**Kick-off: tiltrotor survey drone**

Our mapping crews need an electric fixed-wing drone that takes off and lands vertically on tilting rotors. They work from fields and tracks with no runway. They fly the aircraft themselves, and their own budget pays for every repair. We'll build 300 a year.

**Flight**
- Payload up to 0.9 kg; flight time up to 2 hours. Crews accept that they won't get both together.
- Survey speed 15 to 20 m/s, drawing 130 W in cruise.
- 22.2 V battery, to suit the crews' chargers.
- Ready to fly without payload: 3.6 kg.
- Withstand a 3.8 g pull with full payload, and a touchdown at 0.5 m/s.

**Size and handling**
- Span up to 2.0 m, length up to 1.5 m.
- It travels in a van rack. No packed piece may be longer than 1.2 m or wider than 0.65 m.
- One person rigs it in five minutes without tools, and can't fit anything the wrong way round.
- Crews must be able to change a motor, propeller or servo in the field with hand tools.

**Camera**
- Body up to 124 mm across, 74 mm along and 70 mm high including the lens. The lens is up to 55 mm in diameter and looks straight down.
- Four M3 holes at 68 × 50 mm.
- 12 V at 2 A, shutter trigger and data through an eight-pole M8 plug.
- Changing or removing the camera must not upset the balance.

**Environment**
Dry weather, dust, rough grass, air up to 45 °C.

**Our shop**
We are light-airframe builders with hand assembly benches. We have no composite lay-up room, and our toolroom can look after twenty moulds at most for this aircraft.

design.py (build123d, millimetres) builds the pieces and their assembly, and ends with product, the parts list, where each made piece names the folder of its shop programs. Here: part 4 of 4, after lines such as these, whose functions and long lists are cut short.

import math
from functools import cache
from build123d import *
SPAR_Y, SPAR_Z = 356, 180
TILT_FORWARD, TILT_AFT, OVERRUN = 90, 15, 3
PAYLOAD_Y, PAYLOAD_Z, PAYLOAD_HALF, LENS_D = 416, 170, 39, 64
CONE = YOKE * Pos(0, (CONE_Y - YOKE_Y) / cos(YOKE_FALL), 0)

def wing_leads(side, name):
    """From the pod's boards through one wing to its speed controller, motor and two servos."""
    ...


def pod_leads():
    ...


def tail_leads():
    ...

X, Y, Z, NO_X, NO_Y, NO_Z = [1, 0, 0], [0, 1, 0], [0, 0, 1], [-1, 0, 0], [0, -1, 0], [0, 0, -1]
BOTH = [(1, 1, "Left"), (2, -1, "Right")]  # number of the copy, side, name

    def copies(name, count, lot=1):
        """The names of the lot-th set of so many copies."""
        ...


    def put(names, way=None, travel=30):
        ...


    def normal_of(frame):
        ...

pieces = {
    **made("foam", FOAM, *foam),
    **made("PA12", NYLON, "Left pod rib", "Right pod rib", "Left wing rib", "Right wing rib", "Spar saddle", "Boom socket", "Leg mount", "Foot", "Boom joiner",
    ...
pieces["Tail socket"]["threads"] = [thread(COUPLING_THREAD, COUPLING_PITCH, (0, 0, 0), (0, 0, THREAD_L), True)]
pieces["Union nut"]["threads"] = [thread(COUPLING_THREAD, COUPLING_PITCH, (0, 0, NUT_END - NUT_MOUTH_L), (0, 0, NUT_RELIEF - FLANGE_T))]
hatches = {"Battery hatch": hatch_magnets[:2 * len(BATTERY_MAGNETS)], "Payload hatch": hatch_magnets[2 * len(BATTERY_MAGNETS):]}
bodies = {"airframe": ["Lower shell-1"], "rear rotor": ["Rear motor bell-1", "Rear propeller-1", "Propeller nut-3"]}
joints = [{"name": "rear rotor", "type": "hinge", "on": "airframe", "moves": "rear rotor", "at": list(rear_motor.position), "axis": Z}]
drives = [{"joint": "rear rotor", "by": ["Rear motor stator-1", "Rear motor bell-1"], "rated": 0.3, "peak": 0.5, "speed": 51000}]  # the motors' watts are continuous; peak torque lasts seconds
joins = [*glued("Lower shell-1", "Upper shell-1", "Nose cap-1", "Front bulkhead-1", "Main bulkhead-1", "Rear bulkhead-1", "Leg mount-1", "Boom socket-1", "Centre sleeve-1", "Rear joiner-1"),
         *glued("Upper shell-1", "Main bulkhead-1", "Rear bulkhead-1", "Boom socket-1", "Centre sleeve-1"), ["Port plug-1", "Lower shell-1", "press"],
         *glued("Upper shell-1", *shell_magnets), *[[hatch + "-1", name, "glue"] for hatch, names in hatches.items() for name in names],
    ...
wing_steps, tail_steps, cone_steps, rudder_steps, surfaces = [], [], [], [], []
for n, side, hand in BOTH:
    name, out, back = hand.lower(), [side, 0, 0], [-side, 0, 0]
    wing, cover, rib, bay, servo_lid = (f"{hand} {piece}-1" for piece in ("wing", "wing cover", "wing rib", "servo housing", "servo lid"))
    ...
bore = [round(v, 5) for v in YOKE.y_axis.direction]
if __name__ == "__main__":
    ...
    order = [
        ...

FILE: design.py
        {"group": "rear drive", "steps": [put("Rear motor plate-1"), put(["Rear motor stator-1", "Rear motor bell-1"], Z), put(copies("Rear motor screw, thread lock", 4), NO_Z)]},
        put("Rear cap-1", NO_Z), put("Rear saddle-1", Z), put("@rear drive", Z), put(copies("Mount spacer", 2), NO_Z, 40), put(copies("Mount washer", 2), NO_Z),
        put(copies("Mount bolt, thread lock", 2), NO_Z, 50), put("Rear leg-1", NO_Z),
        put(copies("Leg screw", 2), NO_X, 35), put(copies("Leg nut", 2), X), put("Rear propeller-1", Z), put("Propeller nut-3", Z),
        {"group": "ferrule", "steps": [put("Boom ferrule-1"), put("Key pin-1", Y), put("Tail plug-1", NO_Y, 50), put("Union nut-1", NO_Y, 45)]}, put("@ferrule", Y, 45),
        {"group": "socket", "steps": [put("Tail socket-1"), put("Tail receptacle-1", Y), put("Nut ring-1", NO_Y)]},
        {"group": "cone", "steps": [put("Tail cone-1"), *cone_steps]},
        {"group": "tail", "steps": [put("Tail hub-1"), put("Tail yoke-1", [-v for v in bore], 90), put("@socket", NO_Y), put("Clocking pin-1", Z), put("Cone seat-1", bore),
                                    put("Satellite receiver-1", Z), *tail_steps, put("@cone", bore, 80), put("Cone screw-1", normal_of(CONE)), *rudder_steps]},
        put("@tail", Y, 40), put("Main joiner-1", X, 450), *wing_steps,
        # all boards go in through the payload hatch, and come out the same way
        {"put": ["Power board-1"], "path": [[0, 0, 1], [0, 82, 0], [0, 0, 170]]}, put(copies("Board screw, thread lock", 4), Z, 160),
        {"put": ["Battery socket-1"], "path": [[0, 36, 0], [0, 0, 25], [-30, 0, 0], [0, 0, 130]]},
        {"put": copies("Socket screw, thread lock", 2), "path": [[0, -25, 0], [0, 0, 150]]},
        {"put": ["@deck"], "path": [[0, 4, 0], [0, 0, 10], [0, 10, 0], [0, 0, 100]]}, put(copies("Deck screw, thread lock", 2), Z, 100),
        put(copies("Buffer", 4), Z, 140), put("Payload plate-1", Z, 130), put(copies("Payload screw, thread lock", 4), Z, 130),
        put("Battery-1", Z, 150), {"put": copies("Battery strap", 2), "in_place": "tied"}, {"put": ["Battery plug-1"], "path": [[0, -30, 0], [0, 0, 140]]},
        *[step for name, names in hatches.items() for step in (
            {"group": name.lower(), "steps": [put(name + "-1"), put(names, NO_Z)]}, put("@" + name.lower(), Z, 80))],
    ]

    def fly(turns, seconds, **moves):
        spin = {"left rotor": 360 * turns[0], "right rotor": -360 * turns[0], "rear rotor": -360 * turns[1]}
        return {"move": {**spin, **{joint.replace("_", " "): value for joint, value in moves.items()}}, "seconds": seconds, "steady": True}

    product = {
        "name": "Tiltrotor VTOL fixed-wing survey drone",
        "yearly": 300,
        "pieces": pieces,
        "bodies": bodies,
        "joins": joins,
        "joints": joints,
        "drives": drives,
        "balances": True,
        "tools": [{"on": "Payload plate-1", "at": [0, PAYLOAD_Y, PAYLOAD_Z], "payload_kg": 0.9}],
        # Supply rails:
        #   22.2 V, 50 A in hover and up to 90 A for seconds, where the flight controller caps it: fused battery, XT90 plug (pulling it isolates all), shunt on the power board, then XT60 plugs and 14 AWG
        #     pairs to three 40 A speed controllers (33 A each in front and 27 A behind at peak torque), the front two through the root plugs; three phase
        #     leads from each to its sensorless motor
        #   5 V, 1.5 A, twice: two converters on the power board, each through its own diode and cable to the flight controller, which feeds the
        #     receiver, telemetry radio, arming button, airspeed sensor and, through the tail plug, the satellite receiver
        #   7.4 V, 8 A, twice: two converters on the power board, each with an over-voltage cut-off and its own diodes to both of the flight controller's
        #     servo buses, one bus for each side; from there with the signals through the root plugs to
        #     the tilt and aileron servos and the front controllers, and through the tail plug to the ruddervator servos
        #   12 V, 2 A: converter on the power board to four poles of the payload socket on the deck; its other four carry the shutter's trigger, the exposure's
        #     feedback and a serial line from the flight controller's camera port
        # Each voltage has its own plug on the power board: XT60 for 22.2 V, JST GH for 5 V, JST VH for 7.4 V and JST XA for 12 V
        # The arming button and the radio's kill command cut all motor outputs.
        # Grey, white and yellow cables are sheathed bundles, and the two clear ones are the pressure hoses.
        # The root sockets come with their leads and keyed plugs on, which pass the ribs' windows and are plugged in through the payload hatch.
        # Motor and servo leads have plugs inside the booms, under the servo lids and in the tail cone, drawn as unbroken leads
        "cables": [*pod_leads(), *tail_leads(), *[cable for _, side, hand in BOTH for cable in wing_leads(side, hand.lower())]],
        "order": order,
        "show": [fly((3, 3), 1),  # hover
                 fly((6, 6), 0.8, left_tilt=-TILT_AFT, right_tilt=TILT_AFT),  # yaw
                 fly((10, 9), 1, left_tilt=45, right_tilt=45),  # transition
                 fly((14, 10), 1, left_tilt=TILT_FORWARD, right_tilt=TILT_FORWARD),
                 fly((17, 10), 0.8, left_aileron=20, right_aileron=20, left_ruddervator=25, right_ruddervator=-25),  # a climbing turn
                 fly((20, 10), 0.8, left_aileron=-20, right_aileron=-20, left_ruddervator=-25, right_ruddervator=25),
                 fly((25, 14), 1.4, left_tilt=0, right_tilt=0, left_aileron=0, right_aileron=0, left_ruddervator=0, right_ruddervator=0)],
        "spec": {"grams": 3600, "volts": 22.2, "watts": 130, "run_hours": 2, "size": [1800, 1330, 297], "use": "outdoor",
                 # full thrust (which the aircraft's own mass takes up), the payload and a wing in a pull of 3.8 g, and a landing at 0.5 m/s
                 "loads": [{"on": "Cradle-1", "newtons": 28, "way": Z}, {"on": "Rear saddle-1", "newtons": 28, "way": Z},
                           {"on": "Payload plate-1", "newtons": 34, "way": NO_Z}, {"on": "Foot-1", "newtons": 75, "way": Z},
                           {"on": "Outer spar-1", "newtons": 72, "way": Z, "at": [440, SPAR_Y, SPAR_Z]}]},
    }
